**Hand-over after the customer visit: radiotherapy linear accelerator with couch**

The customer is a specialist maker of cancer-treatment equipment, selling to hospitals through dealers. It needs 200 machines a year: an accelerator on a stand, its head carried round the patient on an arm, with a treatment couch. Dealers' crews install and service it in existing vaults.

**Beam**
- Source 1000 mm from the isocentre, which is 1295 mm above the floor; planning data and room lasers fix both.
- X-rays of 6 and 18 MV; electrons of 6, 9, 12, 16 and 20 MeV. Dose even within 5 % over the field.
- Fields up to 400 x 400 mm, shaped to the tumour in 5 mm steps over the middle 200 mm and 10 mm steps outside.
- Beam from any direction round the patient; a full turn within 75 s; beam axis within 1 mm of the isocentre.
- At least 370 mm free between head and isocentre.
- Existing accessory trays fit a slot 290 x 8 mm; up to 15 kg.
- IEC 60601-2-1, including two dose channels and leakage of about a thousandth of the beam.

**Couch**
- 200 kg patient. Top no higher than 700 mm for getting on, and at least 1500 mm when raised.
- Travel: 200 mm to each side, 1300 mm lengthwise, a quarter turn either way about the isocentre.
- Under the trunk, an area of 280 x 750 mm without metal in the beam.
- If the mains fail, staff must be able to bring the patient down and out.

**Site**
- Floor pit at most 360 mm deep; back wall 3.3 m behind the isocentre; 12.5 t at most.
- 400 V three-phase, chilled water, compressed air and insulating gas are there. The high-voltage modulator and console are separate cabinets.

**Duty**
- 40 patients a day, 250 days a year, for ten years. Worn parts must be reachable without disturbing the beam's alignment.

# The design

**Only 295 mm above the source**

The isocentre is 1295 mm up and the source 1000 mm from it. When the head passes underneath, everything behind the source must therefore fit in 295 mm. That settles the layout.

For 20 MeV I plan 26 copper cells at 52.5 mm pitch, 1365 mm long. If the guide reaches 80 MΩ/m, it needs 20²/(80 × 1.365) = 3.7 MW, so I buy a 5.5 MW klystron. A straight guide pointing at the patient would reach 2.37 m from the axis, through the floor. It has to lie along the arm, with a magnet turning the beam down.

A 90° magnet is lower, but at my 68 mm radius a 3 % energy error moves the spot by 0.03 × 68 = 2 mm. I take a 270° bend in three sectors, which brings the energies back together. A stepped pole gives the stronger middle field. At 20 MeV that is 1.0 T in the wide gap and 1.6 T in the narrow one, close to the steel's knee.

The hump over the magnet has a radius of 1286 mm. With its screw bushes, 8 mm is left to the floor.

**Turning seven tonnes**

Klystron, focusing solenoid and oil tank weigh 75 + 300 + 330 = 705 kg. Carried on the gantry they would add a tenth to the turning mass, and the oil would turn over. They stand still, and a waveguide rotary joint on the gantry axis passes the microwaves. Flexible sections on both sides take up misalignment.

The gantry frame is welded S355 plate with two 38.1 mm arms. I estimate 6.8 t turning, centred no more than 1.2 m ahead of the main bearing: 80 kN m. The inner ring has the fewer screws, 16 M16 at a 790 mm circle, and the worst carries 4 × 80/(16 × 0.79) = 25 kN. With a 2 t head 1.08 m out on arms 359 mm deep, the arms alone sag about 0.14 mm. A web between them takes the shear when the gantry lies on its side.

Ballast sits low, so less is needed: three 152.4 mm plates, one of 76.2 and two 12.7 trim plates, 2.5 t at 0.85 m. One trim plate is 56 kg, or 470 N m, so the crew can balance on site well inside the drive's 2000 N m. The motor's gearbox gives 260 N m, and a 19:152 chain makes that 2080. Chain pull is 2000/0.461 = 4.3 kN, against about 29 kN breaking load for 12B.

Slip rings can't carry water and air. Ten cables and three hoses lie side by side in a woven band that rolls between a drum and a trough. Over 185° its loop moves only 158 × 185/(158 + 322) = 61°. The bend radius is 82 mm, almost six times the thickest lead.

**From source to skin**

Below the target come a round primary collimator, a ten-port carousel and the ion chamber with two dose channels. The carousel holds two X-ray filters and five pairs of electron foils. It rides with the chamber on a drawer that comes out at the front, so filters can be changed without moving target or magnet.

Next come two pairs of tungsten jaws, 76.2 mm thick. They run on arcs about the source, so their faces always follow the beam. Leaves alone could shape the field, but 60 mm of tungsten is only 108 g/cm²; the jaws add 137.

The 120 leaves sit at half the source distance. A 5 mm step is therefore a leaf 2.5 mm thick, and 8 mm motors can't stand side by side. Four staggered rows give each about 10 mm. A thick leaf weighs 0.73 kg, 7.2 N when it hangs on its screw, against 14 N of drive. A lower jaw needs 495 N of its 750.

With jaws and leaves all to one side and the gantry horizontal, the collimator is out of balance by about 110 N m. Its worm motor and chain give 20 × 190/15 = 253.

The bridges on the motor boards may run too hot if held at peak current, so each has its own thermal cut-out.

**No metal under the trunk**

At its lowest the couch leaves 377 mm for a lift with 1070 mm of stroke. A telescopic column would need at least four stages, or a deeper pit. I use a two-stage scissor with 860 mm arms and a horizontal ball screw. At the bottom each stage is only 133 mm high, so the screw sees 2 × 850/133 = 12.8 times the load. About 500 kg with the patient makes 63 kN, on an 80 kN jack with a safety nut and two brakes. Sitting down hard, at the 860/520 allowed below, adds 0.65 × 1962 × 12.8 = 16 kN. That is 79 of 80 kN on an estimated mass, so the jack isn't shown to be enough: the masses must be summed, and a stronger one taken if they leave no margin.

Long rails under the top would be the usual way, but they would pass through the beam. Mine stay on the carriage, and the blocks sit at the top's foot end. Two carbon beams reach forward. However far the top is out, 200 kg acts 930 mm ahead of the front blocks, which carry 1962 × (930 + 300)/300 = 8.0 kN between them. If the laminate has 60 GPa, the beams bend about 2 mm under the load and 4 at their front ends.

A patient on the edge rolls the carriage with 1962 × 0.265 = 520 N m. I allow 860 for sitting down hard, on four long roller blocks of 990 each; their ratings need confirming.

A battery in the base lowers the couch and draws out the top.

**Making, fitting, reaching**

At 200 a year, frames are cut plate and box section, welded. Bearing seats are then ground, with 0.5 mm allowed. Covers are thermoformed ABS, mostly 4 mm: laid-up laminate is stiffer, but slow by hand in these numbers. Forming needs draft everywhere. The badge pocket's lower bevel would lock on the tool, so it is printed in PA12 and bonded in.

Copper cells are turned and milled, then brazed in two halves of 13, which an ordinary vacuum furnace takes. The halves are electron-beam welded. All ports lie in one gap between the focus coils, so the coils slide on after the guide is sealed. Tungsten, carbon, bearings, motors and microwave units are bought.

The base frame is grouted first and takes the turntable. The stand goes on shims with jack screws, to meet the lasers. Then come main bearing, wind-up, klystron, gantry, ballast, shielding with the beam line, the gantry's leads and covers, collimator and couch. The klystron's flanges and hoses are reached through the stand's side doors, and it lifts out with the roof off. The gun comes out upward with hood and crown cover off: it is 107 mm long, in 132 mm between guide flange and back plate.

**Against the brief**

The model that follows lacks the added shielding, the tray's stop and bolt, the touch strips and the leaf camera named below. They hold up its release, and so do the sums for the jack's load and for the gap over the floor, and the buyer's answers on the field's corners, the trays' length and the vaults' height.

Met, all but the mass, which is still open, with the brief's limits in brackets:
- Source distance and isocentre height are as fixed; 414 mm (370) is free under the latch pins.
- The gantry turns 370°, a full turn in 60 s (75).
- Leaf steps are 5 and 10 mm.
- The tray slot is 290 x 8 mm.
- Filters come out with target and magnet in place.
- The couch top goes from 630 (700) to 1700 mm (1500), 250 mm (200) to each side, 1450 mm (1300) lengthwise and 95° (90) either way.
- The area without metal is 319 x 850 mm (280 x 750).
- The pit is 321 mm (360) deep and the back 2.99 m (3.3) behind the isocentre. Mass is estimated at 11.1 t (12.5) without the added shielding, so it stays open until that is drawn.

Missed:
- The 400 x 400 field loses its corners: the primary cone has a radius of 249 mm at the isocentre, and a corner needs 283. A wider cone needs wider carousel ports and filters, so I ask the buyer: will clipped corners do?
- Changing a worn target. Its screws lie under the shield in the bend magnet, so the magnet must be lifted off and the beam set again. Its four screws alone would let it come back up to 13.5 − 12 = 1.5 mm off, so a dowel and a diamond pin in the deck under it, as the bearings have, bring it back to its place; a test must show that the beam then meets its old spot.
- Leakage. Straight sideways there are 51 + 148 + 38 + 76 = 313 mm of steel, where a thousandth takes 3 × 110 = 330: 17 mm must be added. The thinnest path I estimate at 97 g/cm², or 124 mm of steel. At about 110 mm per tenfold, that stops only a factor of 13. Lead or more tungsten is needed there; I chose steel because it bolts up as structure. A thousandth takes 3 × 11 × 7.85 = 259 g/cm², so I must add (259 − 97)/18 = 9 cm of tungsten, or 162/(18 − 7.85) = 16 cm where it takes steel's place. Room for it has to be found in the head, and it and its ballast must fit the 1.4 t left.
- Holding the 15 kg tray when the gantry lies on its side. With the head up each keeper strip carries 74 N, but the latches don't surely keep the tray from sliding along its slot. To bear its 147 N, the slot needs a fixed stop at one end and a positive bolt at the other. The trays' length sets the place of both, and the brief gives only the slot's width and depth, so I ask the buyer for it.
- Guarding feet. The 8 mm over the floor can crush a foot, and so can the rear covers, at 1295 − 1245 = 50 mm, and the counterweight's, at 1295 − 1225 = 70: touch strips on both sides of hood, hump and these covers must stop the gantry, and yield further than it runs on. That run-on has to be worked out first, and so has a way for the strips' circuit through the wind-up, whose 13 sockets are all taken.

To be tested:
- all energies, since the cells have no graded buncher;
- dose evenness, with filters trimmed in a water tank;
- the 1 mm isocentre;
- changing gun and klystron on site: a new gun means pumping and baking the guide again, and the klystron needs 2.52 + 1.35 = 3.9 m of headroom to lift straight out. I ask the buyer how high the vaults are; if lower, another way out must be worked out;
- the 200 kg rating and the battery lowering;
- the wind-up over 100,000 treatments, as its bend is tight;
- the lift's screw, the chains and the welds over the same ten years, once their life has been worked out from their loads;
- the interlocks and the rest of the standard.

Other weak spots:
- Leaf position is read only by the motor encoders, zeroed at a light barrier. A second, independent reading is missing. A camera looking into the field mirror must read the leaf tips too, and stop the beam if the readings differ. It has to share the lamp's point through a half-silvered mirror, or the jaws hide some tips; its room there is still to be checked.
- An aluminium end support crosses under the head panel, and steel screws stand along the top's edges, so some beams must avoid them.
- The 8 mm over the floor demands a flat floor. What sag, bearing play and unevenness take of it must be summed before release.

design.py (build123d, millimetres) builds the pieces and their assembly, and ends with product, the parts list, where each made piece names the folder of its shop programs. Its other words: bodies: what moves as one, the first standing still; joins: how the copies of a body hold; joints: a tree, each at 0 in the pose drawn; loops: pins that close a linkage; couples: gears, screws, belts and cables; cables: drawn only; order: each copy with the way it comes from, and how far; show: about six seconds of the product at work; stands: false if it is held, hung or bolted down; mounted: what a wall, door or bench holds; slings: cloth or cord fast to two bodies; carries: the load of its use; yearly: how many are made in a year; spec: the ratings, loads, sizes and flows of such a product; drives: what moves each axis; tools: tool points with their payload. Part 1 of 8:

FILE: design.py
"""Stand-mounted C-arm radiotherapy linear accelerator with its turntable and couch."""

import functools
import math
from collections import defaultdict

from build123d import *


# ---------------------------------------------------------------- sizes

AXIS_Z = 1295  # gantry axis and isocentre
SOURCE = 1000  # target to isocentre
TARGET_Z = AXIS_Z + SOURCE
FIELD = 200  # half of the largest field
PATIENT, BLOCK_TRAY = 200, 15  # rated loads of the couch and the accessory mount, in kg

# Stock plate, in fractions of an inch
T14GA, T13GA, T3_16, T1_4, T5_16, T3_8, T1_2, T5_8, T3_4 = 1.9, 2.28, 4.76, 6.35, 7.94, 9.53, 12.7, 15.88, 19.05
T1, T1_5, T2, T3, T4, T6 = 25.4, 38.1, 50.8, 76.2, 101.6, 152.4

WALL, FACE_WALL, BULGE_WALL, SEAM = 4, 4.6, 3.6, 3
FACE_Y, BEAD_Y, GROOVE_Y, GROOVE_W, REAR_Y = 1080, 1205, 1285, 10, 1880
HALF_W, BELLY_Z, FLANK_R, STEP = 620, 800, 11500, 20  # the crowned flanks; the front covers lie STEP inside them
TAPER, REAR_TAPER = 4, -1.5
CROWN_R, HUMP_R, KEEL_R, KEEL_DRAFT = 1245, 1286, 1225, 7  # about the gantry axis
LIP_Z, LIP_FALL, LIP_H, LIP_DRAFT, ROOT_R = 2199, 0.9, 10, 1.7, 5
CHIN_SEAM_Y, UPPER_SEAM_Z, LOWER_SEAM_Z, CROWN_SEAM_X = 395, 1632, 795, 400
HOOD_NOSE, HOOD_AXIS = [(-538, 2090), (-527, 2240), (-200, 2660)], [(40, 2000), (160, 2600)]
HUMP_NOSE, HUMP_AXIS = [(-510, 2180), (-501, 2310), (-335, 2660)], [(70, 2000), (20, 2600)]
HOOD_BLEND, HOOD_CORNER, HUMP_BLEND, HUMP_EDGE, HUMP_ROOT = 45, 70, 30, 20, 8
HUMP_FLANK = [(346, 2200), (306, 2650)]
HUMP_RIDGE = [(-800, HUMP_R), (330, HUMP_R), (1000, CROWN_R - 30)]
BEAD_NOSE, BEAD_AXIS, LIP_CORNER = [(-522, 2060), (-534, 2320)], [(70, 2000), (70, 2600)], 70
CHIN_NOSE, CHIN_AXIS = [(-432, 1900), (-548, 2300)], [(110, 1900), (40, 2300)]
THROAT = [(-700, 1988), (540, 2092), (FACE_Y, 1820), (FACE_Y, 1400)]
THROAT_R = (850, 400)
ARM_Z = (1500, 1800, 2050, 2260)  # heights at which the arm's half widths are given
ARM_ROWS = [(-600, (330, 345, 366, 400)), (370, (545, 478, 448, 467)), (1400, (587, 565, 540, 515))]
LEDGE_Z, LEDGE_R, BULGE_Y, BULGE_R = 560, 4500, 956, 3500  # the counterweight cover
RECESS, RECESS_Z, RECESS_HALF = 6, (822, 1604), (528, 490)  # the sunk field of the face panel
WINDOW_Z, WINDOW_HALF, BEZEL_W, READOUT_D, LENS_LEDGE = (1026, 1564), (488, 460), 42, 366, 12
BADGE_Z, BADGE, BADGE_DEPTH, BADGE_RIM, BADGE_BEVEL = 2146, (140, 38), 11, 3, 34
POCKET, POCKET_R, POCKET_LAP = (172, 66), 5, 8
CHIN_HOLE_Y, CHIN_HOLE_R = -22, 385

# Collimator drum
DRUM_R, DRUM_Z, DRUM_GROOVE_Z, DRUM_GROOVE = 406, (1745, 2040), 1908, 6
DRUM_TOP_HOLE, DRUM_BANK_HOLE, DRUM_BOTTOM_HOLE = 300, (350, 304), 190
INSET, INSET_T = (270, 112), (3, 2)  # its thickness at the groove, and 80 from it
INSET_KEYS, INSET_LAMPS, INSET_BAR_Z = [(33 * k, 13) for k in range(-3, 4)], [(-28, -42), (28, -42)], 39
INSET_WINDOW, INSET_WINDOW_Z = (80, 22), -19

# Chains: pitch, roller, inner width, link height, width over the pins. ISO 606 12B and 06B
CHAIN_12B, CHAIN_06B = (19.05, 12.07, 11.68, 16, 22.7), (9.525, 6.35, 5.72, 8.2, 13.5)
SEAT = 0.5  # ground off a bearing's seat after welding
POT_H, POT_WHEEL = 45, 44  # a potentiometer's height under its wheel, and the wheel's root circle
CLAMP_WASHERS = {6: (17, 3), 8: (23, 4), 10: (28, 4)}  # DIN 6340, over holes of twice the screw's size: a motor is shifted to tighten its chain
GROMMET_D = 40

# Circuit boards
BOARD_T, BOARD_LIFT, MOTOR_BOARD, STOP_BOARD, READOUT_BOARD, INTERLOCK_BOARD = 1.6, 12, (110, 70), (130, 80), (220, 170), (150, 90)
PLUGS = {"supply": (-40, 22), "control": (16, 24), **{f"motor {k + 1}": (22 * k - 33, -20) for k in range(4)}, "stop supply": (-46, 15), "loop": (-46, -14), "start": (-22, -18), "coil": (6, -16), "interlock": (26, -16), "permit": (46, -14), "readout": (-76, -68)}
PLUGS |= {"klystron water": (12, -31), "beam line": (34, -31)}  # on the stop board
PLUGS |= {"air": (-56, 34), "carousel": (-24, 34), "target": (10, 34), "energy switch": (34, 34), "interlock supply": (-56, -34), "dose": (-28, -34), "gun": (8, -34), "beam permit": (48, -34)}  # on the interlock board

# Base frame in the floor pit
BEAM, BEAM_WALL, BEAM_X, BEAM_Y, CROSS_Y = T6, T1_2, 480, (-700, 2990), (2090, 2890)
SHIM, BED_T = T5_8, T1 - SEAT  # the stand is levelled on shims
BEAM_TOP = -BEAM - SHIM
BED_Z, BED_R = BEAM_TOP + BED_T, 630
PIT = BEAM - BEAM_TOP  # the pit's depth: heights are given from the vault's floor, but the assembly's zero is the pit's floor

# Turntable
DISC_R, DISC_CHORD, DISC_NOTCH, TABLE_R = 645, -590, (275, -435), 610
RIM_R = DISC_R + 3
TABLE_TEETH, PINION_TEETH, TABLE_CENTRES = 114, 19, 500
TABLE_RING, TABLE_BOLTS = (440, 540, 640), (245, 295)  # bore, raceway and outside of the bearing; radii of its bolts
TABLE_WHEEL_Z = BED_Z + POT_H + T3_4
TABLE_Z = TABLE_WHEEL_Z + T3_8 + T1_2
DISC_Z = TABLE_Z + T2  # the disc's top is flush with the floor

# Gantry frame
BACK_Y, FRAME_X, COLUMN_Z, BUTT_Z, ARM_TOP, ARM_FRONT = REAR_Y - T1_2 - T2, 275, 715, 1420, 2470, -300
RIB_X, LEDGE_YS, HOOD_TIE_YS = FRAME_X + T1_5 / 2, (480, 1000, 1680), (200, 1230)
NECK, BORE = 860, 700
NECK_LENGTH = T6 - SEAT
WHEEL_Y = BACK_Y + T2 + NECK_LENGTH
GANTRY_TEETH, DRIVE_AT, DRIVE_BOLTS = 152, (300, 632), 98
LOCK_PIN_D, LOCK_PIN_R = 25, 545  # holes for the pin that locks the gantry while its chain or motor is off
MAIN_RING, MAIN_BOLTS = (720, 870, 1000), (395, 470)
WEIGHT_TOP, WEIGHT_HALF, WEIGHT_R, FRONT_WEIGHT, TRIM_PLATES = 705, 545, 1150, T3, 2
WEIGHT_RODS = [(side * x, z) for x, z in ((150, -680), (440, -680), (120, -1040), (400, -950)) for side in (1, -1)]
TRIM_SCREWS = [(side * 280, z) for z in (-720, -920) for side in (1, -1)]
WING_Y = BACK_Y - 3 * T6  # the back of the ribs that carry the rear covers
COVER_GAP = 0.2  # between a cover and what carries it

# What the gantry's face carries
PANEL_Y, BEZEL_T, PANE_T, MASK_T, DOT_PITCH = FACE_Y + RECESS, 10, 3, 8, 22
SOLDER_GAP = 0.05
DISPLAY, DISPLAY_AT = (48, 20, MASK_T + BOARD_LIFT - SOLDER_GAP), [(0, 62), *[(x, z) for z in (20, -20) for x in (-73, 0, 73)], (0, -62)]
TYPE_PLATE, TYPE_PLATE_AT, NAME_PLATE, NAME_PLATE_Z = (300, 64), (-316, 919), (280, 122), 462
INDEX, INDEX_R = (46, 20), 170
INDICATOR_AT = (800, 1960)  # the window of the distance indicator, in the throat

# Cable wind-up in the gantry's neck. A woven band of all the leads rolls between a drum on the gantry and a trough on the stand
WIND_DRUM_R, WIND_TROUGH_R, WIND_SHEET, BACK_BORE = 148, 332, 3.04, 500  # the faces on which the band lies
WIND_BAND, WIND_WEAVE, WIND_WIDTH = (126, 18), 2, 140  # the band's width and thickness; the wall of its sleeve; the drum's length
WIND_RUNS = (WIND_DRUM_R + WIND_BAND[1] / 2 + 1, WIND_TROUGH_R - WIND_BAND[1] / 2 - 1)  # radii of its two runs, which bend at R82 between them
WIND_LOOP, WIND_WRAPS = -130, (140, 80)  # degrees: the loop's place, and the runs' lengths. At +-185 these change by 124 and by 61, and the loop hardly leaves the lower half
BULKHEAD, BULKHEAD_RS, SOCKET_PITCH = (168, 40), (WIND_DRUM_R + 21, WIND_TROUGH_R - 22), 18  # length and height; radii of the moving and the fixed one
BULKHEAD_DEPTHS = (15, 128)  # the moving one is a plate beside the band's end boot
WIND_Y, WIND_PLAY, WIND_LUGS = BACK_Y + T2 + T1_4, 3, (60, 120, 240, 300)

# Stand
STAND_HALF, STAND_Y, STAND_Z, DOOR_DEPTH = 620, (1990, 2990), (135, 2520), 26
STAND_FACE_Y, STAND_INSIDE, STAND_TOP = WHEEL_Y + T3_8 + POT_H + T1_5, 560, STAND_Z[1] - T13GA
FACE_T = T2 - SEAT
STAND_BACK_Y, STAND_MIDDLE = STAND_FACE_Y + FACE_T, sum(STAND_Y) / 2
DOOR_EDGE, DOOR_GAP, DOOR_BEND, HINGE_X, HINGE_ZS = 9, 4, 3, 616, (450, 2200)
STOP_AT, LOCK_FROM_EDGE, STRIP, STRIP_Z = (2320, 1378), 50, (420, 56), 2090
SHORT_STRIP = (250, STRIP[1])  # on the front doors
PANEL_SCREWS = [2477 - 328 * k for k in range(8)]
TANK, KLYSTRON_Y, SOLENOID = (480, 440, 470), 2740, (400, 660)
SHELF_Z, DUCT_AT = 1720, (420, 2740)
GUIDE, GUIDE_WALL, GUIDE_FLANGE = (72.14, 34.04), 2.03, (114, 76, 10)  # waveguide WR284 and its flange
GUIDE_BOLTS = [(u, v) for u in (47, -47) for v in (28, -28)]
FEED_YS, FLEX_LENGTH = (2640, 2285, 2090), 105  # flanges of the klystron and of the rotary joint; a flexible section lies on each side of the joint

# Beam line
BEAM_Z, GUN_Y, CELLS, CELL_PITCH = TARGET_Z + 40, 1665, 26, 52.5  # the pitch is half a wavelength at 2856 MHz
CELL_D, IRIS_D, CELL_FLAT, SPIGOT = T4, 10, 41.5, (94, 1)
CAVITY_D, FEED_CAVITY_D, POST_GAP = 76.6, 75.9, 9.9  # with their slots and posts, the main and side cavities ring at 2856 MHz
COUPLING, FEED_IRIS = (28, 10, 13), (31, 18, 6)  # a slot's length, width and place; the iris's length, width and corner
FEED_CELL, PUMP_CELLS, PINCH_CELL, SWITCH_CELL = 3, (4, 5), 6, 7  # all ports lie in one gap between the coils, so that these slide on and off the sealed guide
CELL_YS = [GUN_Y - (k + 0.5) * CELL_PITCH for k in range(CELLS)]
FEED_Y, EXIT_Y = GUN_Y - (FEED_CELL + 1) * CELL_PITCH, GUN_Y - CELLS * CELL_PITCH
FLANGE_D, FLANGE_BOLTS, PORT_FLANGE_D, PORT_BOLTS = 114.3, 46.1, 69.85, 29.35  # vacuum flanges CF 114 and CF 70, and the radii of their bolts
KNIFE_TIP, KNIFE_FLOOR, KNIFE_FLANK = 0.7, 1.2, 20  # ConFlat, ISO 3669: the knife edge and the recess's floor below the flange's face; the angle of the edge's outer flank
GASKET, GASKET_SEAT = (82.4, 63.6, 2), (82.55, 77.2)  # CF 114: the gasket; the diameters of recess and knife edge
PORT_GASKET, PORT_SEAT = (48.1, 36.8, 2), (48.3, 41.9)  # CF 70
PORT, PORT_BORE = (88, 50, T1), 16  # the block through which the microwaves enter; the hole in a side cavity's roof
TUBE, TUBE_YS, TUBE_END, TUBE_ANGLE = (9.525, 1.2), (GUN_Y - 15, EXIT_Y + 15), (20, 15), 38  # a cooling tube, its ends, and the bend and straight there
TRAY_Z, COIL, COIL_YS = 2205, (190, 250, 130), (1570, 1160, 1020, 880, 740, 600, 460)
POLE_AT, CHAMBER_HALF, POLE_D, MAGNET_COIL_D = 55, T1_2, 150, 220  # the poles' middle lies so far before and above the point where the beam crosses itself
# Three fields: the beam turns by 84 degrees in the wide gap, by 102 in the narrow one and by 84 again. With these gaps all energies leave at one spot and in one direction
BEND_R, OUTER_SECTOR, CHAMBER_WAIST = 68, 84, 7.5  # the radius in the wide gap; half the chamber's thickness in the narrow one
SLIT, SLIT_WINDOW = (24, 12, 3.2), (4.4, 9)  # in the middle of the bend the energies lie 0.73 apart for each per cent, so the slit passes 3 per cent either way
YOKE_TOP = 2545
POLE_PLAY, POLE_SETBACK = 1, 20  # the poles' straight edges stand back by the reach of their fringe field
TARGET_STROKE, SWITCH_STROKE = 25, 12

ROOF_Z, ROOF_R = DRUM_Z[1] - WALL, 295  # underside of the collimator's top plate
HEAD_Z, HEAD_Y, SHIELD_Y = ROOF_Z + T3_4 + T1_4 + T3_16 + POT_H, (-410, 320), (-310, 255)
HEAD_T = T1_5 - SEAT
SHIELD_Z = HEAD_Z + HEAD_T
DECK_Z = SHIELD_Z + T3 + T1_5
CAROUSEL_R, PORTS, PORT_D, STAGE_H = 115, 10, 54, 31
DRAWER_Z = SHIELD_Z + T1_4  # top of the drawer that carries the carousel and the ion chamber
CONE = 14
HEAD_RING, HEAD_BOLTS, HEAD_GRIP = (420, 490, 556), (226, 262), 21.4
HEAD_TEETH, HEAD_PINION_TEETH, HEAD_CENTRES = 190, 15, 362
HEAD_SNUB = (318, 77)  # here two wheels press the chain in, so that it wraps the pinion by 125 degrees

# Collimator
FLOOR_Z, FLOOR_R = DRUM_Z[0] + WALL + T1_4, 265  # top of its bottom plate
JAW, JAW_PLAY, JAW_PINS, ROLLER_D = (127, T3), 0.25, (25, 100), 16
UPPER_JAW, LOWER_JAW = (275, 160, 325), (372, 290, 425)  # top below the target, length, radius of the track
JAW_OPEN = math.degrees(math.atan(FIELD / SOURCE))
UPPER_PAST, LOWER_PAST = math.degrees(math.atan(100 / SOURCE)), math.degrees(math.atan(20 / SOURCE))
UPPER_SIDE, LOWER_SIDE = UPPER_JAW[1] / 2 + JAW_PLAY, LOWER_JAW[1] / 2 + JAW_PLAY
SLIDER, DRIVE_H, JAW_STROKE, JAW_DRIVE_Z = (52, 28, 30), 28, 96, 1840
LEAF_R, LEAF, LEAF_SLOT = SOURCE / 2, (150, 60), (88, 4.2)  # at half the distance, leaves are half their projected size
LEAF_Z, LEAF_TONGUE, LEAF_BEAD = TARGET_Z - LEAF_R, (30, 0.3), (1.5, 1.2, 0.9)  # a tongue's height and step; a bead's diameter, reach and neck
LEAF_STROKE, CARRIAGE_STROKE, LEAF_PLAY, LEAF_EDGE_PLAY = 75, 125, 0.1, 0.2
THIN_LEAF = math.degrees(math.atan(FIELD / 2 / SOURCE)) / 20  # the leaves fan out from the target: 5 and 10 wide at the isocentre
THICK_LEAF = JAW_OPEN / 10 - 2 * THIN_LEAF
LEAF_PITCHES = [THICK_LEAF] * 10 + [THIN_LEAF] * 40 + [THICK_LEAF] * 10
LEAF_ANGLES = [sum(LEAF_PITCHES[:k]) + pitch / 2 - JAW_OPEN for k, pitch in enumerate(LEAF_PITCHES)]
LEAF_ROWS, LEAF_MOTOR_LENGTH = (22, -22, -7.5, 7.5), 40  # the motors stand in four rows
LEAF_BOARD, LEAF_BOARD_LIFT, LEAF_HEADER, LEAF_LINK = (226, 84), 60, (0, 35), (70, 35)
LEAF_SOCKETS = [(14 * (7 - k // 4), (22, -31, -22, 13)[k % 4]) for k in range(len(LEAF_ANGLES))]
CARRIAGE_X, CARRIAGE_BLOCK_X, CARRIAGE_HALF = (105, 252), 190, LOWER_SIDE - SLIDER[2]
LEAF_GUIDE, COUCH_GUIDE = (20, 17.5, 44, 66, SLIDER[2]), (23, 22, 48, 84, 36)  # rail's width and height, block's width and length, height in all
ROLLER_GUIDE, BALL_THREAD, ROLLER_BLOCK_THREAD = (23, 22, 48, 114, 36), 6, 8  # size 25 with a long roller block; the depth of the blocks' threads
RAIL_PITCH, RAIL_COUNTERBORE, RAIL_SEAT = 60, (11, 9), 3
MOUNT_D, MOUNT_OPENING, LATCH_TURNS = 490, 250, (45, 90, 135)
TRAY_SLOT, TRAY_KEEPER, CODE_READER_AT = (290, 8), (320, 34, 3.04), (54, -200)  # the wedge slot's width and depth; the strips that a tray slides on

# Couch
COUCH_FLOOR_Z = DISC_Z + T5_8 + T1_2
BASE_Y, BASE_HALF, BASE_TOP, BASE_SHOULDER = (-1860, -425), 300, 152, -730
TOP_Z, TOP_HALF, TOP_Y, TOP_SEAMS, NOTCH_PITCH = 660, 265, (-2835, -535), (-1800, -1000), 140
TOP_BEAM, TOP_BEAM_X, TOP_BEAM_Y = (T2, T4, T1_4), 185, (-2690, -800)
CARRIAGE_Z = TOP_Z - T1 - TOP_BEAM[1] - COUCH_GUIDE[4]  # top of the plate that slides sideways
LIFT_Z = CARRIAGE_Z - T3_4 - COUCH_GUIDE[4]  # top of the plate that is lifted
BODY_Y, BODY_HALF, SKIRT_H, COUCH_DRAFT = (-1830, -810), 305, 136, 3
SKIRT_Z = LIFT_Z - T1_2 - SKIRT_H
LIFT_RANGE, SIDE_TRAVEL, LONG_TRAVEL = (630 - TOP_Z, 1700 - TOP_Z), 250, 1450
SCISSOR, SCISSOR_W, SCISSOR_X, PIVOT_Y, PIVOT_D = 860, (64, 90), 150, -885, 31.75  # an arm's length, and its depth at the ends and in the middle
FOOT_Z, HEAD_PIVOT_Z = COUCH_FLOOR_Z + COUCH_GUIDE[4] + T1_5 / 2, LIFT_Z - T1_2 - COUCH_GUIDE[4] - T1_5 / 2
SCISSOR_RISE = (HEAD_PIVOT_Z - FOOT_Z) / 2
SCISSOR_RUN = math.sqrt(SCISSOR**2 - SCISSOR_RISE**2)
FOOT_TRAVEL = [SCISSOR_RUN - math.sqrt(SCISSOR**2 - (SCISSOR_RISE + lift / 2) ** 2) for lift in LIFT_RANGE]
LIFT_LEAD, LIFT_RAIL_X, UPPER_RAIL_X = 10, 110, 90
LONG_BLOCK_YS, LONG_RAIL_Z = (-2330, -2630), 570  # the blocks are at the top's foot end and the rails stay behind, so that no steel goes into the beam
# The sideways travel leaves no room for two blocks on a rail; four long roller blocks bear 4 x 990 N m of roll, against 860 as the patient sits down on the edge
CROSS_RAIL_YS, CROSS_DRIVE_Y = (-880, -1180, -1490, -1740), -1135
FOOT_WAY, LIFT_WAY = (0, -500), (196, -990)
CARRIAGE_WAY = (-60, -960)

# ---------------------------------------------------------------- drawing aids

X, Y, Z = Vector(1, 0, 0), Vector(0, 1, 0), Vector(0, 0, 1)
LOW, SUB = (Align.CENTER, Align.CENTER, Align.MIN), Mode.SUBTRACT
GANTRY_AXIS, FAR = Axis((0, 0, AXIS_Z), Y), 1400


def sin(a):
    return math.sin(math.radians(a))


def cos(a):
    return math.cos(math.radians(a))


def tan(a):
    return math.tan(math.radians(a))


def at(point, up=Z, right=None):
    """A place: the piece's origin on point, its z along up, its x along right."""
    up = Vector(up).normalized()
    return Location(Plane(point, x_dir=right or (Y if abs(up.X) > 0.99 else (X - up * up.X)), z_dir=up))


def across(y, x=0, z=AXIS_Z):
    """For a plate drawn in x and z, with its back at y."""
    return at((x, y, z), -Y)


def along(x, y=0, z=0):
    """For a plate drawn in y and z, with its left face at x."""
    return at((x, y, z), X)


def over_pit(point):
    """A point as measured from the floor of the pit."""
    return [round(v, 4) for v in Vector(point) + Z * PIT]


def ring(r, count, start=0.0):
    return [(r * cos(start + 360 * k / count), r * sin(start + 360 * k / count)) for k in range(count)]


def grid(us, vs):
    return [(u, v) for u in us for v in vs]


def both(*values):
    return [s * v for v in values for s in (1, -1)]


def mirrored(half):
    """An outline from its right half."""
    return [*half, *[(-p[0], *p[1:]) for p in reversed(half) if p[0]]]


def shifted(points, inset):
    """An open polyline, moved to its left by inset."""
    lefts = [Vector(a[1] - b[1], b[0] - a[0]).normalized() for a, b in zip(points, points[1:])]
    return [tuple(Vector(p) + (a + b) * (inset / (1 + a.dot(b))))[:2] for p, a, b in zip(points, lefts[:1] + lefts, lefts + lefts[-1:])]


def outline(*corners):
    """A face through corners (u, v), or (u, v, radius) where they are rounded."""
    turn = sum(a[0] * b[1] - a[1] * b[0] for a, b in zip(corners, corners[1:] + corners[:1]))
    with BuildSketch() as sketch:
        Polygon(*[c[:2] for c in (corners if turn > 0 else corners[::-1])], align=None)
        for c in corners:
            if len(c) > 2 and c[2]:
                fillet(sketch.vertices().sort_by_distance(c[:2])[0], c[2])
    return sketch.sketch


def span(u0, u1, v0, v1, r=0):
    """A rectangle from u0 to u1 and v0 to v1."""
    return outline((u0, v0, r), (u1, v0, r), (u1, v1, r), (u0, v1, r))


def block(x0, x1, y0, y1, z0, z1):
    return Solid.make_box(x1 - x0, y1 - y0, z1 - z0, Plane((x0, y0, z0)))


def rod(d, start, way, length):
    return Solid.make_cylinder(d / 2, length, Plane(start, z_dir=way))


def stepped(*steps, start=0.0, bore=0.0):
    """A round solid along z from its steps (diameter, length)."""
    corners, z = [(bore / 2, start)], start
    for d, length in steps:
        corners += [(d / 2, z), (d / 2, z + length)]
        z += length
    with BuildPart() as part:
        revolve(Plane.XZ * outline(*corners, (bore / 2, z)), Axis.Z)
    return part.part


def creases(solid, keep, least=8):
    """The edges, sharper than least, for which keep(middle, way that the edge faces) holds."""
    sides = defaultdict(list)
    for face in solid.faces():
        for edge in face.edges():
            sides[edge].append(face)
    normals = {edge: [face.normal_at(edge @ 0.5) for face in faces] for edge, faces in sides.items() if len(faces) == 2}
    return [edge for edge, (a, b) in normals.items() if a.get_angle(b) > least and keep(edge @ 0.5, (a + b).normalized())]


def shell(body, frame, box, wall=WALL):
    """The wall of a body inside a box (x0, x1, y0, y1, z0, z1) of a frame, in that frame; it is formed along the frame's z."""
    with BuildPart() as part:
        add(frame.to_local_coords(body(0)))
        add(block(*box), mode=Mode.INTERSECT)
        add(frame.to_local_coords(body(wall)), mode=SUB)
    return part.part


# ---------------------------------------------------------------- pieces, copies and screws

PIECES, PLACES, HOLES = {}, defaultdict(list), defaultdict(dict)
BODIES, JOINS, ORDER = defaultdict(list), [], []
PITCH = {2: 0.4, 2.5: 0.45, 3: 0.5, 4: 0.7, 5: 0.8, 6: 1, 8: 1.25, 10: 1.5, 12: 1.75, 16: 2, 20: 2.5}
CLEARANCE = {2: 2.4, 2.5: 2.9, 3: 3.4, 4: 4.5, 5: 5.5, 6: 6.6, 8: 9, 10: 11, 12: 13.5, 16: 17.5, 20: 22}  # ISO 273, medium
TAP_DRILL = {2: 1.6, 2.5: 2.05, 3: 2.5, 4: 3.3, 5: 4.2, 6: 5, 8: 6.8, 10: 8.5, 12: 10.2, 16: 14, 20: 17.5}
KEY = {3: 2.5, 4: 3, 5: 4, 6: 5, 8: 6, 10: 8, 12: 10, 16: 14, 20: 17}
STANDARDS = {"Cap": "ISO4762", "Flat": "ISO10642", "Button": "ISO7380"}
SUNK_HEAD = 2.24  # ISO 10642: the head's diameter over the thread's

S235, S355, DC01, STAINLESS = "mild steel S235", "structural steel S355", "steel DC01", "stainless steel 304"
ALUMINIUM, SHEET_ALUMINIUM, COPPER = "aluminium 6061-T6", "aluminium 5052-H32", "copper"
BEIGE, CHARCOAL, BLACK, PRIMER = "#cfcdba paint", "#4b4c4e paint", "black paint", "#5d666b paint"
COUCH_GREY, COUCH_LIGHT = "#85858e paint", "#bdbcb6 paint"
SCREW_FINISH = {("Flat", 5, 14): BEIGE, ("Flat", 5, 16): COUCH_GREY, ("Flat", 6, 25): "blackened steel", ("Flat", 6, 35): "blackened steel"}


def holes_of(name, blank):
    """The piece's screw holes, each from where it enters the blank: a tapped one goes through if little would be left under it."""
    found = []
    for hole in HOLES[name].values():
        start, way, d = hole["at"], hole["along"], hole["d"]
        hits = sorted({round((p - start).dot(way), 3) for p, _ in blank.find_intersection_points(Axis(start, way))})
        for enter, leave in zip(hits[::2], hits[1::2]):
            if leave > 0.3 and enter < hole["depth"] - 0.3:
                depth, enter = hole["depth"] - max(enter, 0), max(enter, 0)
                through = leave - enter < depth + 0.3 * d + 1.5 if hole["ream"] else not hole["tap"] or leave - enter < depth + 3 * PITCH[d] + 0.3 * d + 1.5
                if not any(h["d"] == d and (h["at"] - start - way * end).length < 0.1 for h in found for end in (enter, leave)[: 1 + h["through"]]):  # once for all copies
                    found.append({**hole, "at": start + way * enter, "depth": leave - enter if through else depth, "through": through, "sunk": hole["sunk"] and enter < 1})
    return found


def reaming_drill(d):
    return d - (0.2 if d < 12 else 0.5)


def drill_point(d):
    """What a drill leaves beyond the reamer's end."""
    with BuildPart() as part:
        revolve(Plane.XZ * outline((0, 0), (d / 2, 0), (d / 2, 0.5), (0, 0.5 + d / 2 / tan(59))), Axis.Z)
    return part.part


def drilled(name, blank):
    """The blank with the clearance, countersunk, tapped and reamed holes that its screws and dowels ask for."""
    cuts = []
    for hole in holes_of(name, blank):
        start, way, d, depth = hole["at"], hole["along"], hole["d"], hole["depth"]
        lead = 1.5 if hole["through"] else 0
        cuts.append(rod(d if hole["tap"] or hole["ream"] else CLEARANCE[d], start - way * 1.5, way, depth + 1.5 + lead))
        if hole["tap"] and not hole["through"]:
            cuts.append(rod(TAP_DRILL[d], start, way, depth + 3 * PITCH[d]))
        if hole["ream"] and not hole["through"]:
            cuts.append(at(start + way * depth, way) * drill_point(reaming_drill(d)))
        if hole["sunk"]:
            cuts.append(Solid.make_cone(SUNK_HEAD * d / 2 + 1, d / 2, (SUNK_HEAD - 1) * d / 2 + 1, Plane(start - way, z_dir=way)))
    if not cuts:
        return blank
    with BuildPart() as part:
        add(blank)
        add(cuts, mode=SUB)
    return part.part


def piece(**entry):
    """Lists a piece under its function's name, and gives it its screw holes."""

    def listed(draw):
        name = draw.__name__.removeprefix("make_").replace("_", " ").capitalize()
        PIECES[name] = entry if "bought" in entry else {"folder": draw.__name__.removeprefix("make_"), **entry}
        blank = functools.cache(draw)
        make = functools.cache(functools.wraps(draw)(lambda: drilled(name, blank())))
        make.name, make.blank = name, blank
        return make

    return listed


def made(material, finish, **more):
    return piece(material=material, finish=finish, **more)


def bought(what, grams, finish, **more):
    return piece(bought=what, grams=grams, finish=finish, **more)


@functools.cache
def make_screw(head, d, length):
    """ISO 4762, ISO 10642 or ISO 7380, with its socket."""
    with BuildPart() as part:
        if head == "Flat":
            r, top = SUNK_HEAD * d / 2, 0
            revolve(Plane.XZ * outline((0, 0), (r, 0), (d / 2, d / 2 - r), (d / 2, -length), (0, -length)), Axis.Z)
        else:
            r, top = ({3: 5.5, 4: 7, 5: 8.5, 6: 10, 8: 13, 10: 16}.get(d, 1.5 * d) / 2, d) if head == "Cap" else (0.875 * d, 0.55 * d)
            revolve(Plane.XZ * outline((0, top), (r if head == "Cap" else r / 2, top), *([] if head == "Cap" else [(r, top / 4)]), (r, 0), (d / 2, 0), (d / 2, -length), (0, -length)), Axis.Z)
        with BuildSketch(Plane.XY.offset(top)):
            RegularPolygon(KEY[d] / 2 * (1 if head == "Cap" else 0.7), 6, major_radius=False)
        extrude(amount=-0.35 * d, mode=SUB)
    return part.part


@functools.cache
def make_dowel(d, length):
    """ISO 2338."""
    with BuildPart() as part:
        Cylinder(d / 2, length, align=LOW)
        chamfer(part.edges().filter_by(GeomType.CIRCLE), 0.1 * d)
    return part.part


DIAMOND_PLAY, DIAMOND_LAND = 0.3, 0.8  # the hole may then lie 1.1 off along the line of the pins at size 16, and 0.6 at size 8


@functools.cache
def make_diamond_pin(d, length, depth):
    """Round where it is pressed in; beyond that it bears only across x, so that it clocks a part that a dowel locates."""
    land = (d - DIAMOND_PLAY) / 2
    with BuildPart() as part:
        add(make_dowel(d, length))
        with BuildSketch(Plane.XY.offset(depth)):
            Circle(d)
            add(outline(*mirrored([(DIAMOND_LAND / 2, -land), (0.3 * d, 0), (DIAMOND_LAND / 2, land)])), mode=SUB)
        extrude(amount=length, mode=SUB)
    return part.part


class Bench:
    """Fits copies to one body, in the order of assembly."""

    def __init__(self, body, steps=ORDER):
        self.body, self.steps = body, steps

    def on(self, body):
        return Bench(body, self.steps)

    def copy(self, make, place):
        name = getattr(make, "name", make)
        PLACES[name].append(place)
        BODIES[self.body].append(f"{name}-{len(PLACES[name])}")
        return BODIES[self.body][-1]

    def step(self, copies, way, travel, **more):
        """way: where it comes from; a list of moves; or a word for what is wound or threaded in place."""
        how = {"in_place": way} if isinstance(way, str) else {"path": [list(v) for v in way]} if isinstance(way, list) else {"from": list(way), "travel": travel}
        self.steps.append({"put": list(copies), **how, **more})

    def fit(self, make, place, way=None, travel=300, **joined):
        """One copy, which comes from its own +z unless a way is given; joined: weld=, glue=, ... the copies that it is joined to."""
        name = self.copy(make, place)
        self.step([name], way or Plane(place).z_dir, travel)
        for how, others in joined.items():
            JOINS.extend([name, other, how] for other in ([others] if isinstance(others, str) else others))
        return name

    def unit(self, fixed, moving, body, place, way=None, travel=300, shift=Location()):
        """A bought unit: its fixed part on this body, its moving part on the other."""
        pair = [self.copy(fixed, place), self.on(body).copy(moving, place * shift)]
        self.step(pair, way or Plane(place).z_dir, travel)
        return pair

    def aside(self, name):
        """A group that is built beside the machine, and put in later."""
        self.steps.append({"group": name, "steps": []})
        return Bench(self.body, self.steps[-1]["steps"])

    def screws(self, head, d, length, face, spots, through, into, grip, travel=None, deep=None, **more):
        """Screws at spots of a face, whose z points out of the work: through those copies, and after grip into a tapped hole; deep: that of a bought part.
        Those that touch no plastic are set with thread locker."""
        name = f"{head} screw M{d}x{length}"
        PIECES[name] = {"bought": f"{STANDARDS[head]} M{d}x{length}", "finish": SCREW_FINISH.get((head, d, length), "zinc steel")}
        places, through = [face * Pos(*spot) for spot in spots], [through] if isinstance(through, str) else through
        for place in places:
            for other in through:
                hole(other, place, d, grip, sunk=head == "Flat")
            hole(into, place * Pos(0, 0, -grip), d, deep or length - grip + 2 * PITCH[d], tap=True)
        self.step([self.copy(name, place) for place in places], travel if isinstance(travel, list) else Plane(face).z_dir, travel or length + 12, **more)

    def dowels(self, d, length, face, spots, into, depth):
        """Presses a dowel and, across from it, a diamond pin so deep into a face; gives what reams their holes in the copies that go over them."""
        name, places = f"Dowel {d}x{length}", [face * Pos(*spot) for spot in spots]
        PIECES[name] = {"bought": f"ISO2338 {d}x{length}", "finish": "steel"}
        diamond, line = f"Diamond pin {d}x{length}", math.degrees(math.atan2(spots[1][1], spots[1][0]))
        PIECES[diamond] = {"bought": f"diamond locating pin {d} x {length}, head {d - DIAMOND_PLAY:g} over its lands, hardened", "grams": round(0.005 * d * d * length), "material": "tool steel O1", "finish": "steel"}
        copies = [self.copy(name, places[0] * Pos(0, 0, -depth)), self.copy(diamond, places[1] * Pos(0, 0, -depth) * Rot(0, 0, line))]
        self.step(copies, Plane(face).z_dir, length + 12)
        for place, copy in zip(places, copies):
            hole(into, place, d, depth + 2, ream=True)
            JOINS.append([copy, into, "press"])

        def located(*others):
            for place, other in grid(places, others):
                hole(other, place * Rot(180, 0, 0), d, length - depth + 2, ream=True)

        return located


def place_of(copy):
    name, _, number = copy.rpartition("-")
    return PLACES[name][int(number) - 1]


def placed(name):
    return [Pos(0, 0, PIT) * place for place in PLACES[name]]


def hole(copy, place, d, depth, tap=False, sunk=False, ream=False):
    """Notes a hole for a screw or dowel of size d in the copy's piece, from place along its -z."""
    own = Plane(place_of(copy).inverse() * place)
    key = tuple(round(v, 1) + 0.0 for v in (*own.origin, *own.z_dir))
    noted = HOLES[copy.rpartition("-")[0]]
    depth = max(depth, noted[key]["depth"]) if key in noted else depth  # for the longest screw in any copy
    noted[key] = {"at": own.origin, "along": -own.z_dir, "d": d, "depth": depth, "tap": tap, "sunk": sunk, "ream": ream}

# ---------------------------------------------------------------- what several axes share

JOINTS, LOOPS, COUPLES, DRIVES = [], [], [], []


def joint(name, kind, on, moves, point, axis, travel=None, **more):
    JOINTS.append({"name": name, "type": kind, "on": on, "moves": moves, "at": over_pit(point), "axis": list(axis), **({"range": list(travel)} if travel else {}), **more})


def drive(name, pair, rated, peak, speed, brake=False):
    DRIVES.append({"joint": name, "by": list(pair), "rated": rated, "peak": peak, "speed": speed, "brake": brake})


def pitch_radius(chain, teeth):
    return chain[0] / 2 / sin(180 / teeth)


def sprocket(chain, teeth, bore):
    """ISO 606 teeth: a seat for the roller and straight flanks; the first gap lies on +x."""
    r, seat = pitch_radius(chain, teeth), 0.505 * chain[1] + 0.1
    flank = [Vector(r - seat * cos(70), seat * sin(70)), Vector(r + 0.42 * chain[1], seat * sin(70) + (0.42 * chain[1] + seat * cos(70)) / tan(70))]
    gap = [Vector(flank[1].X, -flank[1].Y), Vector(flank[0].X, -flank[0].Y), Vector(r - seat, 0), *flank]
    gaps, edges = [[p.rotate(Axis.Z, 360 * k / teeth) for p in gap] for k in range(teeth)], []
    for (a, b, c, d, e), following in zip(gaps, gaps[1:] + gaps[:1]):
        edges += [Edge.make_line(a, b), Edge.make_three_point_arc(b, c, d), Edge.make_line(d, e), Edge.make_line(e, following[0])]
    return Face(Wire(edges), [Wire.make_circle(bore / 2)])


def tangent(a, ra, b, rb):
    """The run that touches two wheels on their +y side; a wheel outside the chain has a negative radius."""
    out = (b - a).normalized().rotate(Axis.Z, math.degrees(math.acos((ra - rb) / (b - a).length)))
    return a + out * ra, b + out * rb, out


def chain_run(chain, teeth, pinion, centres, snub=None):
    """The pitch radii, and the straight runs on +y from the wheel to the pinion: start, end and the way out of the loop."""
    big, small = pitch_radius(chain, teeth), pitch_radius(chain, pinion)
    wheels = [(Vector(), big), *([(Vector(snub), -(POT_WHEEL + chain[1] + 0.04) / 2)] if snub else []), (Vector(centres, 0), small)]
    return big, small, [tangent(*a, *b) for a, b in zip(wheels, wheels[1:])]


def roller_chain(chain, teeth, pinion, centres, snub=None):
    """A closed chain about the plane z = 0: its rollers, and the link plates and pin heads of each side as one band."""
    big, small, runs = chain_run(chain, teeth, pinion, centres, snub)
    flip = lambda p: Vector(p.X, -p.Y)
    bights = [Vector(snub) - (runs[0][2] + runs[1][2]).normalized() * (Vector(snub) - runs[0][1]).length] if snub else []

    def loop(grow):
        ends = [(a + out * grow, b + out * grow) for a, b, out in runs]
        half = [Edge.make_line(*pair) for pair in ends] + [Edge.make_three_point_arc(ends[0][1], p + (Vector(snub) - p).normalized() * grow, ends[1][0]) for p in bights]
        a, b = ends[0][0], ends[-1][1]
        return Wire([*half, *[edge.mirror(Plane.XZ) for edge in half], Edge.make_three_point_arc(b, (centres + small + grow, 0), flip(b)), Edge.make_three_point_arc(flip(a), (-big - grow, 0), a)])

    spaced = [a + (b - a) * (k / count) for a, b, _ in runs for count in [round((b - a).length / chain[0])] for k in range(count + 1)]
    free = [p for p in (*spaced, *bights) if p.length > big + chain[1] and (p - Vector(centres, 0)).length > small + chain[1]]
    seated = [p for p in ring(big, teeth) if p[0] < runs[0][0].X] + [(centres + x, y) for x, y in ring(small, pinion) if centres + x > runs[-1][1].X]
    rollers = [rod(chain[1], (*tuple(p)[:2], -chain[2] / 2), Z, chain[2]) for p in (*free, *map(flip, free), *seated)]
    band = Face(loop(chain[3] / 2), [loop(-chain[3] / 2)])
    plates = [Solid.extrude(Pos(0, 0, side * chain[2] / 2) * band, Z * (side * (chain[4] - chain[2]) / 2)) for side in (1, -1)]
    with BuildPart() as part:
        add(plates[0].fuse(plates[1], *rollers), clean=False)
    return part.part


def slewing_ring(sizes, height, inner, fixed):
    """One ring of a four-point bearing with lip seals. The fixed ring stands on z = 0, the turning one ends at height."""
    bore, race, outside = (d / 2 for d in sizes)
    z0, z1 = (0, 0.72 * height) if fixed else (0.12 * height, height)
    back, edge = (bore, race - 0.05) if inner else (outside, race + 0.05)
    middle, half = 0.42 * height, 0.14 * height
    with BuildPart() as part:
        revolve(Plane.XZ * outline((back, z0), (edge, z0), (edge, middle - half), (edge + half, middle), (edge, middle + half), (edge, z1), (back, z1)), Axis.Z)
    return part.part


def clamp_washer(d):
    with BuildPart() as part:
        add(stepped(CLAMP_WASHERS[d], bore=1.05 * d))
    return part.part


@bought("clamping washer DIN 6340 M6", 4, "blackened steel", material="steel C45")
def make_small_clamp_washer():
    with BuildPart() as part:
        add(clamp_washer(6))
    return part.part


@bought("clamping washer DIN 6340 M8", 11, "blackened steel", material="steel C45")
def make_medium_clamp_washer():
    with BuildPart() as part:
        add(clamp_washer(8))
    return part.part


@bought("clamping washer DIN 6340 M10", 16, "blackened steel", material="steel C45")
def make_large_clamp_washer():
    with BuildPart() as part:
        add(clamp_washer(10))
    return part.part


def clamp_motor(bench, washer, d, length, face, spots, into, thickness):
    """Draws a chain drive's motor, or the field lamp's holder, and its plate together, through the wide holes of one into the threads of the other."""
    bench.step([bench.copy(washer, face * Pos(*spot)) for spot in spots], Plane(face).z_dir, 100)
    bench.screws("Cap", d, length, face * Pos(0, 0, CLAMP_WASHERS[d][1]), spots, [], into, thickness + CLAMP_WASHERS[d][1])


def grommet(thickness):
    with BuildPart() as part:
        add(stepped((GROMMET_D + 3, 2), (GROMMET_D, thickness), (GROMMET_D + 8, 2), start=-thickness - 2, bore=GROMMET_D - 9))
    return part.part


@bought("grommet for hole 40, plate 12.7", 12, "black rubber", material="rubber EPDM")
def make_short_grommet():
    with BuildPart() as part:
        add(grommet(T1_2))
    return part.part


@bought("grommet for hole 40, plate 19", 16, "black rubber", material="rubber EPDM")
def make_long_grommet():
    with BuildPart() as part:
        add(grommet(T3_4))
    return part.part


@bought("earth stud M6, weld-on, with ring lug, serrated washer and nut", 9, "zinc steel", material=S235)
def make_earth_stud():
    with BuildPart() as part:
        add(stepped((8, 1), (12, 3), (11, 5), (6, 4)))
    return part.part


@bought("ring lug M6 with serrated washer", 3, "zinc steel", material=COPPER)
def make_earth_lug():
    with BuildPart() as part:
        add([stepped((12, 2.5), bore=6.4), block(-3, 3, 5, 16, 0, 2.5), block(-3, 3, 8, 16, 0, 6)])
    return part.part


def earth(bench, place, on, length=20):
    """Screws a lug to a plate, where the paint is left off; gives the point where its wire ends."""
    bench.fit(make_earth_lug, place, travel=40)
    bench.screws("Cap", 6, length, place * Pos(0, 0, 2.5), [(0, 0)], [], on, 2.5)
    return (place * Pos(0, 14, 5)).position


def flange_shaft(d, reach, flange):
    """A gearbox's output: a shaft from z = 0 to a flange that ends at reach."""
    return stepped((d, reach - 14), (flange, 14))


POTENTIOMETER = "geared potentiometer 5 k, 20:1, with two cam limit switches, and chain wheel on ball bearings for 1.5 kN"


@bought(POTENTIOMETER, 160, "#2b4f9e plastic")
def make_potentiometer():
    with BuildPart() as part:
        extrude(span(-12, 12, -33, 33, 5), 4)
        extrude(span(-12, 12, -20, 20, 6), 36)
        add(rod(10.1, (0, 0, 20), Z, 16), mode=SUB)
    return part.part


def idler(chain, sprocket_thickness):
    """A potentiometer's wheel, drawn at its root circle; its hub carries the link plates."""
    low = POT_H + (sprocket_thickness - chain[2]) / 2 + 0.2
    return stepped((10, low - 24.1), (POT_WHEEL + chain[1] - chain[3], 4), (POT_WHEEL, chain[2] - 0.4), start=20.1)


@bought(POTENTIOMETER, 110, "zinc steel")
def make_wide_idler():
    with BuildPart() as part:
        add(idler(CHAIN_12B, T3_8))
    return part.part


@bought(POTENTIOMETER, 70, "zinc steel")
def make_narrow_idler():
    with BuildPart() as part:
        add(idler(CHAIN_06B, T3_16))
    return part.part


KEEPER = (16, 60)
KEEPER_X = -(POT_WHEEL + CHAIN_12B[1] + CHAIN_12B[3] + KEEPER[0]) / 2 - 0.5


@bought("chain guide 16 x 60 x 62, UHMW polyethylene, with steel sleeves", 80, "#2f7f4f plastic")
def make_chain_keeper():
    """Behind the chain, it keeps that from riding off the potentiometer's wheel."""
    with BuildPart() as part:
        extrude(span(-KEEPER[0] / 2, KEEPER[0] / 2, -KEEPER[1] / 2, KEEPER[1] / 2, 5), 62)
    return part.part


def sensor_pad(thickness):
    with BuildPart() as part:
        extrude(span(KEEPER_X - 10, 20, -38, 38, 8), thickness)
    return part.part

def chain_axis(bench, name, plate, face, layout, wheel, chain, pinion, pad=None):
    """Winds on the chain of a rotary axis and fits the two potentiometers that read it. face: on the plate at the axis, its x toward the pinion; pad: its piece, height and screws' length."""
    runs, pad_h, places, seats = chain_run(*layout)[2], pad[1] if pad else 0, [], []
    start, end, out = runs[0]
    count = round((end - start).length / layout[0][0])
    spot = start + (end - start) * (round(0.62 * count) / count) + out * (layout[0][1] + POT_WHEEL + 0.04) / 2 if pad else Vector(layout[4])
    out = (out + runs[-1][2]).normalized()
    for side in (1, -1):
        place = face * at((spot.X, side * spot.Y, 0), Z, (out.X, side * out.Y, 0))
        seats.append(bench.fit(pad[0], place) if pad else plate)
        places.append(place * Pos(0, 0, pad_h))
        if pad:
            bench.screws("Cap", 6, pad[2], places[-1], grid([-22], both(26)), seats[-1], plate, pad_h)
    shafts = {}
    for k, (place, seat) in enumerate(zip(places, seats), 1):
        body, out, up = f"{name} potentiometer {k}", Plane(place).x_dir, Plane(place).z_dir
        foot = place if pad else place * Rot(0, 0, 90)  # where the wheel presses the chain in, the foot lies along that force
        case, shafts[body] = bench.unit(make_potentiometer, make_wide_idler if layout[0] is CHAIN_12B else make_narrow_idler, body, foot, [out * 30, out * 30 + up * 300])
        joint(body, "hinge", bench.body, body, place.position, up)
        bench.screws("Cap", 4, 12, foot * Pos(0, 0, 4), grid([0], both(28)), case, seat, 4, 250)
    chain_copy = bench.fit(chain, face * Pos(0, 0, POT_H + pad_h + (T3_8 if layout[0] is CHAIN_12B else T3_16) / 2), "threaded")
    for body, follower in {f"{name} pinion": pinion, **shafts}.items():
        COUPLES.append({"follows": body, "drive": name, "between": [wheel, follower], "belt": chain_copy})
    for place, seat in zip(places, seats):
        if pad:
            bench.screws("Cap", 5, 70, place * Pos(KEEPER_X, 0, 62), grid([0], both(18)), bench.fit(make_chain_keeper, place * Pos(KEEPER_X, 0)), seat, 62)
    return places if pad else [place * Rot(0, 0, 90) for place in places]


def rail_holes(length):
    count = (length - 20) // RAIL_PITCH + 1
    return [(k - (count - 1) / 2) * RAIL_PITCH for k in range(count)]


def guide_rail(size, length, tapped=False):
    """A profile rail along x, on z = 0; counterbored, or tapped from below."""
    w, h = size[0] / 2, size[1]
    with BuildPart() as part:
        extrude(Plane.YZ * outline(*mirrored([(w, 0), (w, 0.4 * h), (0.75 * w, 0.55 * h), (w, 0.7 * h), (w, h)])), length / 2, both=True)
        if not tapped:
            with Locations(*[(u, 0, size[1]) for u in rail_holes(length)]):
                CounterBoreHole(CLEARANCE[6] / 2, RAIL_COUNTERBORE[0] / 2, RAIL_COUNTERBORE[1])
    return part.part


def guide_block(size):
    w, h, width, length, height = size[0] / 2 + 0.05, *size[1:]
    with BuildPart() as part:
        add(block(-length / 2, length / 2, -width / 2, width / 2, 0.25 * h, height))
        extrude(Plane.YZ * outline(*mirrored([(w, 0), (w, 0.4 * h), (0.75 * w + 0.02, 0.55 * h), (w, 0.7 * h), (w, h + 0.05)])), length, both=True, mode=SUB)
    return part.part


def screw_drive(stroke, folded=False):
    """The fixed part of a lead screw drive along x: strip, bearing blocks, screw, and gearmotor with encoder."""
    end, half = (stroke + SLIDER[0]) / 2, SLIDER[1] / 2
    with BuildPart() as part:
        add(block(-end - 10, end + 10, -half, half, 0, DRIVE_H))
        add(block(-end, end, -half, half, 4, SLIDER[2]), mode=SUB)
        add(rod(8, (-end, 0, 17), X, 2 * end))
        if folded:
            add(block(-end - 10, -end, half, 50, 0, DRIVE_H))
        add(at((-end, 34, 16), X) * stepped((26, 30), (28, 60), (22, 16)) if folded else at((-end - 10, 0, 17), -X) * stepped((22, 26), (25, 46), (22, 16)))
    return part.part


def screw_slider(height=SLIDER[2]):
    with BuildPart() as part:
        add(block(-SLIDER[0] / 2, SLIDER[0] / 2, -SLIDER[1] / 2, SLIDER[1] / 2, 4.05, height))
        add(rod(8.1, (-SLIDER[0], 0, 17), X, 2 * SLIDER[0]), mode=SUB)
    return part.part


def drive_feet(stroke):
    return grid(both((stroke + SLIDER[0]) / 2 + 5), both(9))


def cased(length, width, height):
    """An electrical unit on a flange with 15 to spare at both ends; fins on top, a socket on its +y side."""
    with BuildPart() as part:
        extrude(span(-length / 2 - 15, length / 2 + 15, -width / 2, width / 2, 4), 3)
        extrude(span(-length / 2, length / 2, -width / 2, width / 2, 4), height)
        with Locations(*[(0, width * k / 8, height) for k in range(-3, 4)]):
            Box(length - 20, width / 16, 12, mode=SUB)
        add(block(-20, 20, width / 2, width / 2 + 12, height / 2 - 8, height / 2 + 8))
    return part.part


def mount(bench, make, size, place, into, way=None, travel=200):
    """Screws down a cased unit; gives the place of its socket, whose z points out."""
    copy = bench.fit(make, place, way, travel)
    bench.screws("Cap", 5, 12, place * Pos(0, 0, 3), grid(both(size[0] / 2 + 8), both(size[1] / 2 - 12)), copy, into, 3, size[2] + 110)
    return place * at((0, size[1] / 2 + 12, size[2] / 2), Y)


def waveguide(start, way, length, bore=False):
    """A straight run of WR284, or its bore; the broad side lies along x."""
    wall = 0 if bore else GUIDE_WALL
    return at(start, way) * block(-GUIDE[0] / 2 - wall, GUIDE[0] / 2 + wall, -GUIDE[1] / 2 - wall, GUIDE[1] / 2 + wall, 0, length)


def waveguide_flange():
    with BuildPart() as part:
        with BuildSketch():
            RectangleRounded(*GUIDE_FLANGE[:2], 8)
            Rectangle(*GUIDE, mode=SUB)
        extrude(amount=GUIDE_FLANGE[2])
    return part.part


def couple_flanges(bench, face, through, into, travel=23):
    bench.screws("Cap", 6, 20, face * Pos(0, 0, GUIDE_FLANGE[2]), GUIDE_BOLTS, through, into, GUIDE_FLANGE[2], travel)


def bent_edge(thickness, radius, height, length):
    """A flange and its bend, as wide as length along y; it starts at x = 0 and stands up along z."""
    outside = radius + thickness
    with BuildPart() as part:
        with BuildSketch(Plane.XZ):
            with Locations((0, outside)):
                Circle(outside)
                Circle(radius, mode=SUB)
            add(span(0, outside, 0, outside), mode=Mode.INTERSECT)
            add(span(radius, outside, outside, height))
        extrude(amount=length / 2, both=True)
    return part.part


def circuit_board(length, width):
    with BuildPart() as part:
        with BuildSketch():
            RectangleRounded(length, width, 3)
            with Locations(*board_holes(length, width)):
                Circle(1.6, mode=SUB)
        extrude(amount=BOARD_T)
    return part.part


def board_holes(length, width):
    return grid(both(length / 2 - 5), both(width / 2 - 5))


@bought("spacer sleeve 6 x 3.2 x 12, polyamide", 0.3, "white plastic", material="PA6")
def make_board_spacer():
    with BuildPart() as part:
        add(stepped((6, BOARD_LIFT), bore=3.2))
    return part.part


def mount_board(bench, make, size, place, into, length=20):
    """Screws a board down on four spacers; gives the place of its top face."""
    bench.step([bench.copy(make_board_spacer, place * Pos(*spot)) for spot in board_holes(*size)], Plane(place).z_dir, 150)
    bench.fit(make, place * Pos(0, 0, BOARD_LIFT), travel=150)
    bench.screws("Cap", 3, length, place * Pos(0, 0, BOARD_LIFT + BOARD_T), board_holes(*size), [], into, BOARD_LIFT + BOARD_T)
    return place * Pos(0, 0, BOARD_LIFT + BOARD_T)


@made("FR4", "green")
def make_motor_board():
    """Four H-bridges for the 24 V gear motors, each with its own thermal cut-out."""
    with BuildPart() as part:
        add(circuit_board(*MOTOR_BOARD))
    return part.part


stand = Bench("stand")

# ---------------------------------------------------------------- the gantry's skin
# Each body is given at an inset: 0 is the outside of the covers, WALL their inside.

LIP = Plane((0, 0, LIP_Z), x_dir=X, z_dir=(0, sin(LIP_FALL), cos(LIP_FALL)))


def lip_z(y):
    return LIP_Z - y * tan(LIP_FALL)


def half_width(z, y, inset=0):
    """Of the rear covers."""
    return HALF_W - FLANK_R + math.sqrt((FLANK_R - inset) ** 2 - (z - BELLY_Z) ** 2) + (y - GROOVE_Y) * tan(REAR_TAPER)


def flanks(inset, taper=TAPER):
    """What lies between the two crowned flanks."""
    arc = [(math.sqrt((FLANK_R - inset) ** 2 - (z - BELLY_Z) ** 2) - FLANK_R, z) for z in (-100, BELLY_Z, 2800)]
    with BuildPart() as part:
        with BuildSketch(Plane((HALF_W, GROOVE_Y, 0), x_dir=(cos(taper), -sin(taper), 0), z_dir=(-sin(taper), -cos(taper), 0))):
            with BuildLine():
                ThreePointArc(*arc)
                Polyline(arc[2], (-1600, 2800), (-1600, -100), arc[0])
            make_face()
        extrude(amount=2200, both=True)
        add(part.part.mirror(Plane.YZ), mode=Mode.INTERSECT)
    return part.part


def swept_circle(rows):
    """Turned about the gantry axis, from rows (y, radius[, blend]); its seam lies in the flank."""
    with BuildPart() as part:
        revolve(Plane((0, 0, AXIS_Z), x_dir=Y, z_dir=Z) * outline(*rows, (rows[-1][0], 0), (rows[0][0], 0)), GANTRY_AXIS)
    return part.part


def ahead(profile, axis, inset, blend=0):
    """The air in front of a nose, whose profile (y, z) is turned about a leaning axis."""
    a, way = Vector(axis[0]), (Vector(axis[1]) - Vector(axis[0])).normalized()
    front = shifted(profile, -inset)
    feet = [a + way * (Vector(p) - a).dot(way) for p in (front[0], front[-1])]
    rear = [tuple(2 * (a + way * (Vector(p) - a).dot(way)) - Vector(p))[:2] for p in front]
    rear[1:-1] = [(*p, blend - inset) for p in rear[1:-1]]
    out = Vector(-way.Y, way.X)
    slab = [feet[0] + way * 5 + out * 60, feet[1] - way * 5 + out * 60, feet[1] - way * 5 + out * 1500, feet[0] + way * 5 + out * 1500]
    with BuildPart() as part:
        extrude(Plane.YZ * outline(*[tuple(p)[:2] for p in slab]), 900, both=True)
        revolve(Plane.YZ * outline(*rear, *[tuple(p)[:2] for p in feet[::-1]]), Axis((0, a.X, a.Y), (0, way.X, way.Y)), mode=SUB)
    return part.part


def front_corner(middle, facing):
    return middle.Y < 0 and facing.Y < -0.15 and abs(facing.X) > 0.7 and abs(facing.Z) < 0.55


@functools.cache
def hood_body(inset):
    with BuildPart() as part:
        add(flanks(inset))
        add(swept_circle([(-700, CROWN_R - inset), (GROOVE_Y + 60, CROWN_R - inset)]), mode=Mode.INTERSECT)
        split(bisect_by=LIP.offset(-30))
        add(ahead(HOOD_NOSE, HOOD_AXIS, inset, HOOD_BLEND), mode=SUB)
        fillet(creases(part.part, front_corner), HOOD_CORNER - inset)
        fillet(creases(part.part, lambda middle, facing: middle.Y < GROOVE_Y and middle.Z > 2300), 30 - inset)
    with BuildPart() as hump:  # a raised panel, with a ledge along its foot and up both sides
        extrude(Plane.XZ.offset(540) * outline(*mirrored(shifted(HUMP_FLANK, inset))), -1490)
        ridge = shifted(HUMP_RIDGE, -inset)
        add(swept_circle([ridge[0], (*ridge[1], 2500 - inset), ridge[2]]), mode=Mode.INTERSECT)
        add(ahead(HUMP_NOSE, HUMP_AXIS, inset, HUMP_BLEND), mode=SUB)
        fillet(creases(hump.part, lambda middle, facing: middle.Y < 0 and abs(middle.X) < 50 and middle.Z > 2400), 60 - inset)
        fillet(creases(hump.part, lambda middle, facing: middle.Y < 940 and abs(middle.X) > 200 and middle.Z > 2215), HUMP_EDGE - inset)
        add(part.part)
        fillet(creases(hump.part, lambda middle, facing: middle.Y < GROOVE_Y and middle.Z > LIP_Z + 18, 0.5), HUMP_ROOT + inset)
    return hump.part


def sunk_field(face, corners, depth, inset, slope=40):
    """A shallow recess under a face, its floor through corners (u, v, radius) and its walls sloping."""
    closed = shifted([c[:2] for c in (corners[-1], *corners, corners[0])], -inset * tan(slope / 2))[1:-1]
    with BuildPart() as part:
        floor = outline(*[(*p, c[2] + inset * tan(slope / 2)) for p, c in zip(closed, corners)])
        extrude(face.offset(-depth - inset) * floor, depth + inset + 4, taper=slope - 90)
    return part.part


CHIN_LEAN = math.degrees(math.atan2(CHIN_NOSE[0][0] - CHIN_NOSE[1][0], CHIN_NOSE[1][1] - CHIN_NOSE[0][1]))
BADGE_FLOOR = Plane((0, CHIN_NOSE[0][0] - (BADGE_Z - CHIN_NOSE[0][1]) * tan(CHIN_LEAN) + BADGE_DEPTH, BADGE_Z), x_dir=X, z_dir=(0, -cos(CHIN_LEAN), -sin(CHIN_LEAN)))


def throat_air(inset):
    """The air under the arm and before the gantry's face, seen from the side."""
    a, b, c, d = shifted(THROAT, inset)
    return outline(a, (*b, THROAT_R[0] + inset), (*c, THROAT_R[1] + inset), d, (a[0], d[1]))
